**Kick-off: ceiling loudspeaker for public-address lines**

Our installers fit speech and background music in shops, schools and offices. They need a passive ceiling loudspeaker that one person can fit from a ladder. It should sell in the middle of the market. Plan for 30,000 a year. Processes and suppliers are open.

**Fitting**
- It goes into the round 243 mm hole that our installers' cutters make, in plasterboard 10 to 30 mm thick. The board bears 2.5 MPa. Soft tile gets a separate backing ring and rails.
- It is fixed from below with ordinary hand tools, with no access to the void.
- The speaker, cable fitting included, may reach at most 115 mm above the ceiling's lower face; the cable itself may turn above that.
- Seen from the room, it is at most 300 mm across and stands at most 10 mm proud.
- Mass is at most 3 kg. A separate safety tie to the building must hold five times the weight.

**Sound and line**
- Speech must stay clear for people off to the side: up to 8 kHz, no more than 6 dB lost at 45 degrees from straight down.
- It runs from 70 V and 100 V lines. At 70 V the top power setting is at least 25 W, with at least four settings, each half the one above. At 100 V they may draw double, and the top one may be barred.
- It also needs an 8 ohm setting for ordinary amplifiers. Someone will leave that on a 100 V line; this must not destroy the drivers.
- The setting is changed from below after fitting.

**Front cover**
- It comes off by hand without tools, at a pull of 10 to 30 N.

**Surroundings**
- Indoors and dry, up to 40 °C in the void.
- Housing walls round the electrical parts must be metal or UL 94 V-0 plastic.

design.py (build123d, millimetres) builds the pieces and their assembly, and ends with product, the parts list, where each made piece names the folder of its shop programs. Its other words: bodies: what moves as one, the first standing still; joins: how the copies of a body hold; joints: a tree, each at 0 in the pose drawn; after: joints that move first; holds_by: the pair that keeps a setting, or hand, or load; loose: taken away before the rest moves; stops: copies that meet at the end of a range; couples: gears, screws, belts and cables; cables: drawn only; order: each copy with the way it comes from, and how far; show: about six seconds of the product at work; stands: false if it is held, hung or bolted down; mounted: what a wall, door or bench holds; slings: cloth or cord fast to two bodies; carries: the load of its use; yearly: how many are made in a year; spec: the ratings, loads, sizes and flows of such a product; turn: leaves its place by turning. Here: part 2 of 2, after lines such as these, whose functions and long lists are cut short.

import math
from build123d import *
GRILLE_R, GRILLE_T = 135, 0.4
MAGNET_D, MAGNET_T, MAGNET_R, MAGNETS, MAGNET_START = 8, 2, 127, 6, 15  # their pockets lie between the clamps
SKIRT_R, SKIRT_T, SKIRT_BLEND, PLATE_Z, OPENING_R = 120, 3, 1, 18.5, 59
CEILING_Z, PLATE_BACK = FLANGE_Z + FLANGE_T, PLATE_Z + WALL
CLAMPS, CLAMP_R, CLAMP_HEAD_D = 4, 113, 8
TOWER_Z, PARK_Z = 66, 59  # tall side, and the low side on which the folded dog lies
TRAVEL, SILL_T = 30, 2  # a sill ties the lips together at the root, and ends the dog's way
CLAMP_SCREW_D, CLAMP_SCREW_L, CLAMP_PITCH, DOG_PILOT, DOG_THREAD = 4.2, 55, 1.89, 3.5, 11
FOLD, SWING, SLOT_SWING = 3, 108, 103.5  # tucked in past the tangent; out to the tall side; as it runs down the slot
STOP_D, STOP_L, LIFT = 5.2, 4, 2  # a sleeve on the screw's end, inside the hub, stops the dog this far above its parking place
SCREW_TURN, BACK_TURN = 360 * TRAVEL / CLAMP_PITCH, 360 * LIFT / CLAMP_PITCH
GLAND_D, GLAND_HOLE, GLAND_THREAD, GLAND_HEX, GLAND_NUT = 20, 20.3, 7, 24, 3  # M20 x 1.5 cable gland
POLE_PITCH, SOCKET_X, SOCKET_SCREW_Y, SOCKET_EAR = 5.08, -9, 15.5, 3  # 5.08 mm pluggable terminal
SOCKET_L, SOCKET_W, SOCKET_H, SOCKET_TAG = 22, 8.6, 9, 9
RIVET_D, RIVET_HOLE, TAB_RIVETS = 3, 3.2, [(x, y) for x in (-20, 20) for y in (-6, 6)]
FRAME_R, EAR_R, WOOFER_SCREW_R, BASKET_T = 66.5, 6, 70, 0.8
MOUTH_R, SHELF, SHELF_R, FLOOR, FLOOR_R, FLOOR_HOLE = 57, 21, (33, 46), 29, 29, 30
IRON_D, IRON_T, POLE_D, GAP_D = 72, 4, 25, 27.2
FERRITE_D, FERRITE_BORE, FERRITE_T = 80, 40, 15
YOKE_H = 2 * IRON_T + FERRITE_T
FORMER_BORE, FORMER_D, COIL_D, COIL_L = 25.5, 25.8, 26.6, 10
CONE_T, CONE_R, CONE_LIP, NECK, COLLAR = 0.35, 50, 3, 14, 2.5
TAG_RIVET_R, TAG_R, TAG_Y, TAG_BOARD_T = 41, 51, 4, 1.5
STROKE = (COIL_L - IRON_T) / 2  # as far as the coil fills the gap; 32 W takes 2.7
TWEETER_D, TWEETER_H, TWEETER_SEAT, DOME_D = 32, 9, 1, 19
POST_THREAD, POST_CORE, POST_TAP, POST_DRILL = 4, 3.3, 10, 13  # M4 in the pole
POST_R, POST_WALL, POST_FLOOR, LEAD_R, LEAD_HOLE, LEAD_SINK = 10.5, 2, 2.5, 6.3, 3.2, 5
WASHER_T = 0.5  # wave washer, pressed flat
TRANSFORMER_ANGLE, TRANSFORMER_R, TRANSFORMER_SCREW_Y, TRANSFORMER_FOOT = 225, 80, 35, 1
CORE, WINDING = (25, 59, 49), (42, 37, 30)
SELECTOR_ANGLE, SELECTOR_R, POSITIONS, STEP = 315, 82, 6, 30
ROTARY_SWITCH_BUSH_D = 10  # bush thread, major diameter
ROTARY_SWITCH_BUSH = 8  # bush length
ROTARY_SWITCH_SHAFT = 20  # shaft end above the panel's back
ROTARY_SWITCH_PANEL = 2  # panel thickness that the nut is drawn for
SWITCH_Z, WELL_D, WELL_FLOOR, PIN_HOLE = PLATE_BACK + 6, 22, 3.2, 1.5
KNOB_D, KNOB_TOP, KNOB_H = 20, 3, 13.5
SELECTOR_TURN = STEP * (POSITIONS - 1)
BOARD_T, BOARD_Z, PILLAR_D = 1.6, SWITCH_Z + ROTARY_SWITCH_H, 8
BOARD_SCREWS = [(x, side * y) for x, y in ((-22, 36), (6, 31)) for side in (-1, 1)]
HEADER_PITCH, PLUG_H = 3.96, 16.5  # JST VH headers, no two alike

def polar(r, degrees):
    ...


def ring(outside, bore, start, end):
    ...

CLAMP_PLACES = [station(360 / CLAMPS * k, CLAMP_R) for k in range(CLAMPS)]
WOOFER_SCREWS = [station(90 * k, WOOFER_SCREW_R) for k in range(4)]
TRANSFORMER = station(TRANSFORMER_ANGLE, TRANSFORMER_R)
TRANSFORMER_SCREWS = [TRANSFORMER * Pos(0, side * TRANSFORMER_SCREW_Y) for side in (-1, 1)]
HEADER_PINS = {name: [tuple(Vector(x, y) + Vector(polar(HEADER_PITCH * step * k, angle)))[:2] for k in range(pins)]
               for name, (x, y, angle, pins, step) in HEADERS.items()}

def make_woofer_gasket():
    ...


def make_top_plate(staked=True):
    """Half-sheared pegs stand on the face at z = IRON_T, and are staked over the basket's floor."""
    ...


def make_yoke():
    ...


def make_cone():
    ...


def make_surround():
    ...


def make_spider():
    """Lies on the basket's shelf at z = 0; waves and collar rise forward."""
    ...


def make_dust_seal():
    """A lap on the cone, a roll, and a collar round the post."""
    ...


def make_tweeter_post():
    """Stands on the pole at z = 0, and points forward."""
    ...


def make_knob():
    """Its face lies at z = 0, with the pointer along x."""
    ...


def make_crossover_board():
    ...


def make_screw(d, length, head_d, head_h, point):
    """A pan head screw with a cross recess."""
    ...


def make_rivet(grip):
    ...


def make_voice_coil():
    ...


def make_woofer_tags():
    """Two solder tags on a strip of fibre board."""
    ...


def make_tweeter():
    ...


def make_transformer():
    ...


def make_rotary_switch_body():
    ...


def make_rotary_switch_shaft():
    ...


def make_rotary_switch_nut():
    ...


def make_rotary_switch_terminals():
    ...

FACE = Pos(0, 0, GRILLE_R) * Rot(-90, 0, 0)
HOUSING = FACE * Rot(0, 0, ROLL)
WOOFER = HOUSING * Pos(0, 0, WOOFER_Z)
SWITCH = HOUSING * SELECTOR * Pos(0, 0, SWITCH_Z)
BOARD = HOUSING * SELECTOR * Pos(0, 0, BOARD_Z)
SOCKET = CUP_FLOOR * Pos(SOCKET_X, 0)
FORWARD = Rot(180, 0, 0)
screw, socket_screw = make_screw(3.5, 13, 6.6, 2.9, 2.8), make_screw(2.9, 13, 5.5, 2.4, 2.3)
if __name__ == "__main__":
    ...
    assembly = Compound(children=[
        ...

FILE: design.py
        WOOFER * make_woofer_gasket(),  # Woofer gasket-1
        *[WOOFER * place * Pos(0, 0, -BASKET_T) * FORWARD * screw for place in WOOFER_SCREWS],  # Woofer screw
        WOOFER * Pos(0, 0, FLOOR + IRON_T) * FORWARD * make_top_plate(),  # Top plate-1
        WOOFER * Pos(0, 0, FLOOR + IRON_T) * ring(FERRITE_D, FERRITE_BORE, 0, FERRITE_T),  # Ring magnet-1

        WOOFER * Pos(0, 0, FLOOR + YOKE_H) * FORWARD * make_yoke(),  # Yoke-1
        WOOFER * make_voice_coil(),  # Voice coil-1
        WOOFER * Pos(0, 0, SHELF - BASKET_T) * FORWARD * make_spider(),  # Spider-1
        WOOFER * make_cone(),  # Cone-1
        WOOFER * make_surround(),  # Surround-1
        WOOFER * make_dust_seal(),  # Dust seal-1
        WOOFER * Pos(0, 0, SHELF) * make_woofer_tags(),  # Woofer tags-1
        WOOFER * Pos(TAG_RIVET_R, 0, SHELF + TAG_BOARD_T) * make_rivet(BASKET_T + TAG_BOARD_T),  # Tag rivet-1
        WOOFER * Pos(0, 0, FLOOR) * FORWARD * make_tweeter_post(),  # Tweeter post-1
        WOOFER * Pos(0, 0, FLOOR - POST_FLOOR) * FORWARD * ring(9, 4.3, 0, WASHER_T),  # Post washer-1
        WOOFER * Pos(0, 0, FLOOR - POST_FLOOR - WASHER_T) * FORWARD * make_screw(POST_THREAD, 10, 8, 3.1, 0.5),  # Post screw-1
        WOOFER * Pos(0, 0, TWEETER_SEAT) * FORWARD * make_tweeter(),  # Tweeter-1
        HOUSING * TRANSFORMER * Pos(0, 0, PLATE_BACK) * make_transformer(),  # Transformer-1
        *[HOUSING * place * Pos(0, 0, PLATE_BACK + TRANSFORMER_FOOT) * screw for place in TRANSFORMER_SCREWS],  # Transformer screw
        SWITCH * FORWARD * make_rotary_switch_body(),  # Switch body-1
        SWITCH * FORWARD * make_rotary_switch_shaft(),  # Switch shaft-1
        SWITCH * FORWARD * make_rotary_switch_terminals(),  # Switch pins-1
        SWITCH * Pos(0, 0, ROTARY_SWITCH_PANEL - WELL_FLOOR) * FORWARD * make_rotary_switch_nut(),  # Switch nut-1
        SWITCH * Pos(0, 0, -ROTARY_SWITCH_SHAFT - KNOB_TOP) * Rot(0, 0, -SELECTOR_TURN / 2) * make_knob(),  # Knob-1
        BOARD * make_crossover_board(),  # Crossover board-1
        *[BOARD * Pos(x, y, BOARD_T) * screw for x, y in BOARD_SCREWS],  # Board screw
    ])


def spot(place, x=0, y=0, z=0):
    return (place * Pos(x, y, z)).position


def wire(colour, *points, d=1.4, bodies=None):
    """A lead through these points, heading from each point's neighbour to the next."""
    ways = [(points[min(k + 1, len(points) - 1)] - points[max(k - 1, 0)]).normalized() for k in range(len(points))]
    return {"d": d, "finish": colour, "through": list(zip(bodies or ["frame"] * len(points), points, ways))}


def pad(name, k):
    """From above, down into the plug on a header."""
    return [spot(BOARD, *HEADER_PINS[name][k], z) for z in (BOARD_T + PLUG_H + 5, BOARD_T + PLUG_H)]


def lead(z):
    """Out of the transformer's winding, on the side away from the can's wall."""
    return [spot(HOUSING * TRANSFORMER, -17, WINDING[1] / 2 + out, PLATE_BACK + z) for out in (0, 12)]


def copies(name, count):
    return [f"{name}-{k + 1}" for k in range(count)]


def made(folder, material, finish, **more):
    return {"folder": folder, "material": material, "finish": finish, **more}


def unit(name, material, finish, grams, **more):
    return {"bought": name, "material": material, "finish": finish, "grams": grams, **more}


def put(names, way=None, travel=40):
    return {"put": [names] if isinstance(names, str) else names, **({"from": way, "travel": travel} if way else {})}


FRONT, REAR = [0, -1, 0], [0, 1, 0]
CLAMP_NUMBERS = range(1, CLAMPS + 1)
ROTARY = "rotary switch, 6 positions, 2 poles, M10 bush, board pins"  # break before make
TERMINAL = "pluggable feed-through terminal, 4 poles, 5.08 mm, 2.5 mm2, 300 V, 12 A"
TAP_COLOURS = ["purple", "yellow", "orange", "red", "brown", "black"]  # 2, 4, 8, 16 and 32 W at 70 V, and common
POLES = [(0, 1, "red plastic"), (1, -1, "black plastic")]  # pad, side and colour of plus and minus
TAG_Z = SHELF + TAG_BOARD_T

SLACK = [(78, 28, 34), (78, 18, 62), (78, 8, 64), (78, 2, 40), (78, -6, 46), (78, -22, 70)]  # lets the can lie open while its leads are plugged in

product = {
    "name": "Ceiling loudspeaker",
    "yearly": 30000,
    "pieces": {
        "Baffle": made("baffle", "ABS V0", "black plastic"),
        "Grille": made("grille", "steel DC01", "white paint"),
        "Badge": made("badge", "aluminium 5052-H32", "white paint"),
        "Scrim": made("scrim", "fabric", "black fabric"),
        "Dog": made("dog", "PA6-GF30", "black plastic"),
        "Back can": made("back_can", "steel DC01", "black paint"),
        "Can gasket": made("can_gasket", "foam", "dark grey foam"),
        "Damping pad": made("damping_pad", "felt", "white felt"),
        "Wiring cup": made("wiring_cup", "ABS V0", "black plastic"),
        "Wiring cover": made("wiring_cover", "steel DC01", "black paint"),
        "Safety tab": made("safety_tab", "galvanised steel DX51D", "zinc steel"),
        "Basket": made("basket", "steel DC01", "zinc steel"),
        "Woofer gasket": made("woofer_gasket", "foam", "dark grey foam"),
        "Top plate": made("top_plate", "steel DC01", "zinc steel", set=True),
        "Yoke": made("yoke", "cold-heading steel C10C", "zinc steel"),
        "Spider": made("spider", "fabric", "yellow fabric"),  # cloth stiffened with resin
        "Cone": made("cone", "PP", "dark grey plastic"),  # lip and neck are primed before gluing
        "Surround": made("surround", "rubber NBR", "black rubber"),
        "Dust seal": made("dust_seal", "rubber NBR", "black rubber"),
        "Tweeter post": made("tweeter_post", "PA6-GF30", "black plastic"),  # it stands on the hot pole
        "Knob": made("knob", "ABS V0", "grey plastic"),
        "Crossover board": made("crossover_board", "FR4", "green plastic"),
        "Grille magnet": {"bought": f"MAGNET {MAGNET_D}x{MAGNET_T}"},
        "Clamp screw": {"bought": f"TAPPING {CLAMP_SCREW_D}x{CLAMP_SCREW_L}", "finish": "blackened steel"},
        **{f"{name} screw": {"bought": "TAPPING 3.5x13"} for name in ("Can", "Cup", "Cover", "Woofer", "Transformer", "Board")},
        "Screw keeper": unit("push-on retaining washer with four lips, for 4.2 mm screws, 8 x 3.5 x 0.8, nylon", "pa66", "black plastic", 0.04, flexible=True),
        "Stop sleeve": unit("crimp sleeve for 4.2 mm, 5.2 across, 4 long, brass", "brass", "brass", 0.3),
        "Socket screw": {"bought": "TAPPING 2.9x13"},
        "Post screw": {"bought": "ISO7045 M4x10"},
        "Post washer": {"bought": "DIN137 M4"},
        "Tab rivet": {"bought": "RIVET 3x2.3"},
        "Tag rivet": {"bought": "RIVET 3x2.3"},
        "Cable gland": unit("brass cable gland M20 x 1.5, two-hole seal for cables of 5 to 6.5 mm", "brass", "nickel plated", 45,
                            threads=[{"male": True, "d": GLAND_D, "pitch": 1.5, "from": [0, 0, 0], "to": [0, 0, -GLAND_THREAD]}]),
        "Gland nut": unit("hex lock nut M20x1.5, 24 across flats, 3 high", "brass", "nickel plated", 4,
                          threads=[{"male": False, "d": GLAND_D, "pitch": 1.5, "from": [0, 0, 0], "to": [0, 0, GLAND_NUT]}]),
        "Input socket": unit(TERMINAL, "pa66", "green plastic", 5),
        "Input plug": unit(TERMINAL, "pa66", "green plastic", 7),  # it pulls out of the socket for wiring
        "Ring magnet": unit("ferrite ring magnet 80 x 40 x 15, magnetised along", "hard ferrite", "blackened grey ferrite", 277),
        "Voice coil": unit("voice coil 25.5 mm, two layers on a polyimide former, 8 ohm, 40 W, 200 C", "copper", "copper", 3),
        "Woofer tags": unit("loudspeaker terminal strip, 2 solder tags", "tinned brass on fibre board", "tin", 1),
        "Tweeter": unit("dome tweeter 19 mm, neodymium, 8 ohm, 20 W", "pa6", "black plastic", 25),
        "Transformer": unit("audio line transformer EI 57, 70/100 V, taps 32, 16, 8, 4, 2 W at 70 V, to 8 ohm, flying leads", "steel", "zinc steel", 620),
        "Switch body": unit(ROTARY, "pa6", "black plastic", 8.5,
                            threads=[{"male": True, "d": ROTARY_SWITCH_BUSH_D, "pitch": 0.75, "from": [0, 0, 0.5], "to": [0, 0, ROTARY_SWITCH_BUSH]}]),
        "Switch shaft": unit(ROTARY, "pa6", "white plastic", 0.8),
        "Switch pins": unit(ROTARY, "brass", "tinned", 0.33),
        "Switch nut": unit(ROTARY, "brass", "nickel plated", 2.1,
                           threads=[{"male": False, "d": ROTARY_SWITCH_BUSH_D, "pitch": 0.75, "from": [0, 0, 2], "to": [0, 0, 4.4]}]),
    },
    "bodies": {
        "frame": ["Baffle-1"],
        "grille": ["Grille-1", "Scrim-1", "Badge-1"],
        "cone": ["Cone-1", "Voice coil-1"],
        "selector": ["Switch shaft-1", "Knob-1"],
        **{f"screw {k}": [f"Clamp screw-{k}", f"Screw keeper-{k}", f"Stop sleeve-{k}"] for k in CLAMP_NUMBERS},
        **{f"dog {k}": [f"Dog-{k}"] for k in CLAMP_NUMBERS},
    },
    "joins": [
        ["Scrim-1", "Grille-1", "glue"], ["Badge-1", "Grille-1", "glue"],
        *[[name, "Baffle-1", "glue"] for name in copies("Grille magnet", MAGNETS)],
        *[[f"Screw keeper-{k}", f"Clamp screw-{k}", "clamp"] for k in CLAMP_NUMBERS],
        *[[f"Stop sleeve-{k}", f"Clamp screw-{k}", "crimp"] for k in CLAMP_NUMBERS],  # into the thread's last two turns
        ["Can gasket-1", "Baffle-1", "glue"], ["Woofer gasket-1", "Baffle-1", "glue"],  # self-adhesive; drawn unsqueezed, into the baffle
        ["Wiring cup-1", "Back can-1", "glue"], ["Input socket-1", "Wiring cup-1", "glue"],  # beads of sealant; screws hold these
        ["Damping pad-1", "Back can-1", "glue"], ["Top plate-1", "Basket-1", "stake"],
        ["Ring magnet-1", "Top plate-1", "glue"], ["Yoke-1", "Ring magnet-1", "glue"],
        ["Spider-1", "Basket-1", "glue"], ["Surround-1", "Basket-1", "glue"],
        ["Spider-1", "Voice coil-1", "glue"], ["Surround-1", "Cone-1", "glue"],
        ["Cone-1", "Voice coil-1", "glue"], ["Dust seal-1", "Cone-1", "glue"], ["Dust seal-1", "Tweeter post-1", "glue"],
        ["Tweeter-1", "Tweeter post-1", "glue"], ["Knob-1", "Switch shaft-1", "press"], ["Switch pins-1", "Crossover board-1", "solder"],
    ],
    "joints": [
        {"name": "grille", "type": "slide", "on": "frame", "moves": "grille", "at": spot(FACE), "axis": FRONT, "range": [0, 120], "loose": True,
         "holds_by": ["Grille magnet-1", "Grille-1"]},  # all six magnets hold it, with about 2.5 N each
        {"name": "cone", "type": "slide", "on": "frame", "moves": "cone", "at": spot(WOOFER, z=NECK), "axis": FRONT, "range": [-STROKE, STROKE],
         "holds_by": "load"},  # the coil drives it; spider, surround and the air in the can return and stop it
        {"name": "tap", "type": "hinge", "on": "frame", "moves": "selector", "at": spot(SWITCH), "axis": REAR, "range": [0, SELECTOR_TURN],
         "holds_by": ["Switch shaft-1", "Switch body-1"]},
        *[{"name": f"screw {k}", "type": "hinge", "on": "frame", "moves": f"screw {k}", "at": spot(HOUSING * place, z=PLATE_Z), "axis": REAR,
           "range": [-BACK_TURN, SCREW_TURN], "after": {f"dog {k}.turn": -SLOT_SWING}}  # its first turn swings the dog out by thread friction
          for k, place in enumerate(CLAMP_PLACES, 1)],
        *[{"name": f"dog {k}", "type": "turn-slide", "on": "frame", "moves": f"dog {k}", "at": spot(HOUSING * place, z=PARK_Z), "axis": FRONT,
           "range": {"slide": [-LIFT, TRAVEL], "turn": [-SWING, 0]}, "after": {f"dog {k}.turn": -SLOT_SWING}, "holds_by": [f"Dog-{k}", f"Clamp screw-{k}"]}
          for k, place in enumerate(CLAMP_PLACES, 1)],
    ],
    "couples": [{"follows": f"dog {k}.slide", "drive": f"screw {k}", "ratio": CLAMP_PITCH / 360, "between": [f"Dog-{k}", f"Clamp screw-{k}"]} for k in CLAMP_NUMBERS],
    "stops": [
        *[{"joint": f"dog {k}.turn", "at": end, "between": [f"Dog-{k}", "Baffle-1"]} for k in CLAMP_NUMBERS for end in (-SWING, 0)],
        *[{"joint": f"dog {k}.slide", "at": end, "between": [f"Dog-{k}", stop]} for k in CLAMP_NUMBERS for end, stop in ((-LIFT, f"Stop sleeve-{k}"), (TRAVEL, "Baffle-1"))],
    ],
    "slings": [[name, "frame", "cone"] for name in ("Surround-1", "Spider-1", "Dust seal-1")],  # they flex as springs
    "cables": [  # soldered to tags, and plugged into the board; the ties and dabs of glue that keep them from buzzing are left off
        *[wire(colour, spot(SOCKET, 0, side * 1.5 * POLE_PITCH, 2 - SOCKET_TAG), spot(SOCKET, 0, side * POLE_PITCH, -2 - SOCKET_TAG),
               spot(SOCKET, 0, side * 0.5 * POLE_PITCH, 2 - SOCKET_TAG)) for k, side, colour in POLES],  # links for the next speaker
        *[wire(colour, spot(SOCKET, 0, side * 1.5 * POLE_PITCH, 1 - SOCKET_TAG), spot(SOCKET, 18, side * 6, -4 - SOCKET_TAG),
               *[spot(HOUSING, x + 3 * k, y, z) for x, y, z in SLACK], *[spot(BOARD, x + 3 * k, y, z) for x, y, z in ((-17, 16, 31), (0, -6, 31))], *pad("input", k)) for k, side, colour in POLES],
        *[wire(f"{colour} plastic", *lead(11 + 2.5 * k), spot(HOUSING, 0, -82, 36 + 2.5 * k), spot(BOARD, 2, -36, 14 + 1.6 * k), spot(BOARD, 15, -19, 23 + 1.6 * k),
               *pad("primary", k)) for k, colour in enumerate(TAP_COLOURS)],
        *[wire(colour, *lead(34 + 3 * k), spot(BOARD, -14, -36, 26 + 3 * k), *pad("secondary", k)) for k, side, colour in POLES],
        *[wire(colour, spot(WOOFER, TAG_R + 2, side * TAG_Y, TAG_Z), spot(WOOFER, TAG_R + 10, side * TAG_Y - 6, TAG_Z + 8),
               spot(BOARD, -29 - 2 * k, 30, 22 + 4 * k), *pad("drivers", k)) for k, side, colour in POLES],
        *[wire("copper", spot(WOOFER, TAG_R - 1, side * TAG_Y, TAG_Z), spot(WOOFER, TAG_R - 1, side * TAG_Y, 14), spot(WOOFER, 28, side * TAG_Y, 15.5),
               spot(WOOFER, *polar(FORMER_D / 2, side * 25), NECK + COLLAR + 0.6), d=0.8, bodies=["frame"] * 2 + ["cone"] * 2) for k, side, colour in POLES],
        *[wire(colour, spot(WOOFER, 0, side * 5, TWEETER_SEAT + 3), *[spot(WOOFER, LEAD_R, side * 0.65, z) for z in (FLOOR - 8, FLOOR, FLOOR + YOKE_H - 4, FLOOR + YOKE_H + 1)],
               spot(WOOFER, LEAD_R + side, -5, FLOOR + YOKE_H + 4), spot(WOOFER, 35 - side, -22 - side, FLOOR + YOKE_H + 2), *pad("drivers", 3 - k), d=1.2)
          for k, side, colour in POLES],
    ],
    "order": [  # the pole is centred by a gauge and the coil on shims; leads are plugged in before the can goes on
        {"group": "post", "steps": [put("Tweeter post-1"), put("Dust seal-1", REAR)]},
        {"group": "woofer", "steps": [
            put("Basket-1"), put("Woofer tags-1", REAR), put("Tag rivet-1", REAR), put("Top plate-1", REAR), put("Ring magnet-1", REAR), put("Yoke-1", REAR),
            put("Voice coil-1", FRONT), put("Spider-1", FRONT), put("Cone-1", FRONT), put("Surround-1", FRONT),
            put("@post", FRONT), put("Post washer-1", FRONT, 50), put("Post screw-1", FRONT, 50), put("Tweeter-1", FRONT)]},
        {"group": "can", "steps": [
            put("Back can-1"), put("Safety tab-1", REAR), put(copies("Tab rivet", len(TAB_RIVETS)), REAR), put("Wiring cup-1", FRONT, 80), put(copies("Cup screw", 2), REAR),
            put(["Input socket-1", "Input plug-1"], REAR, 60), put(copies("Socket screw", 2), REAR, 60), put("Damping pad-1", FRONT, 70)]},
        {"group": "crossover", "steps": [put("Crossover board-1"), put(["Switch body-1", "Switch shaft-1", "Switch pins-1"], FRONT)]},  # soldered and tested aside
        {"group": "cover", "steps": [put("Wiring cover-1"), put("Cable gland-1", REAR), put("Gland nut-1", FRONT)]},
        {"group": "front", "steps": [put("Grille-1"), put("Scrim-1", REAR), put("Badge-1", FRONT)]},
        put("Baffle-1"), put(copies("Grille magnet", MAGNETS), FRONT),
        put("Woofer gasket-1", FRONT), put("@woofer", FRONT, 80), put(copies("Woofer screw", 4), FRONT),
        put("Transformer-1", REAR, 60), put(copies("Transformer screw", 2), REAR, 60),
        put("@crossover", REAR, 70), put("Switch nut-1", FRONT), put(copies("Board screw", 4), REAR, 50), put("Knob-1", FRONT),
        put("Can gasket-1", REAR, 60), put("@can", REAR, 70), put(copies("Can screw", 2 * CLAMPS), REAR, 80),
        put("@cover", REAR), put(copies("Cover screw", 2), REAR),
        put(copies("Clamp screw", CLAMPS), FRONT, 75), put(copies("Screw keeper", CLAMPS), REAR, 60),  # pushed home with a tube, down the open tower
        put(copies("Dog", CLAMPS), REAR), put(copies("Stop sleeve", CLAMPS), REAR),  # crimped above the tower, while the dog is run down
        put("@front", FRONT),
    ],
    "show": [
        {"move": {"grille": 120}, "seconds": 1},
        {"move": {f"dog {k}.turn": -SLOT_SWING for k in CLAMP_NUMBERS}, "seconds": 1},
        {"move": {f"screw {k}": 0.6 * SCREW_TURN for k in CLAMP_NUMBERS}, "seconds": 2},
        {"move": {"tap": 3 * STEP}, "seconds": 0.8},
        *[{"move": {"cone": way * STROKE}, "seconds": 0.2} for way in (1, -1, 1, -1, 1, -1, 0)],
        {"move": {"grille": 0}, "seconds": 1},
    ],
    "carries": [{"on": ["Safety tab-1"], "newtons": 125, "way": REAR}],  # five times the weight
    "spec": {"size": [2 * GRILLE_R, None, 2 * GRILLE_R], "grams": 2500, "watts": 32,
             "volts": 100,  # audio from an amplifier's floating, current-limited output, not mains
             "loads": [{"on": name, "newtons": 200, "way": REAR} for name in copies("Dog", CLAMPS)]},
    "stands": False,  # in use it faces down, and its dogs and flange grip the ceiling
    "mounted": ["Baffle-1"],
}
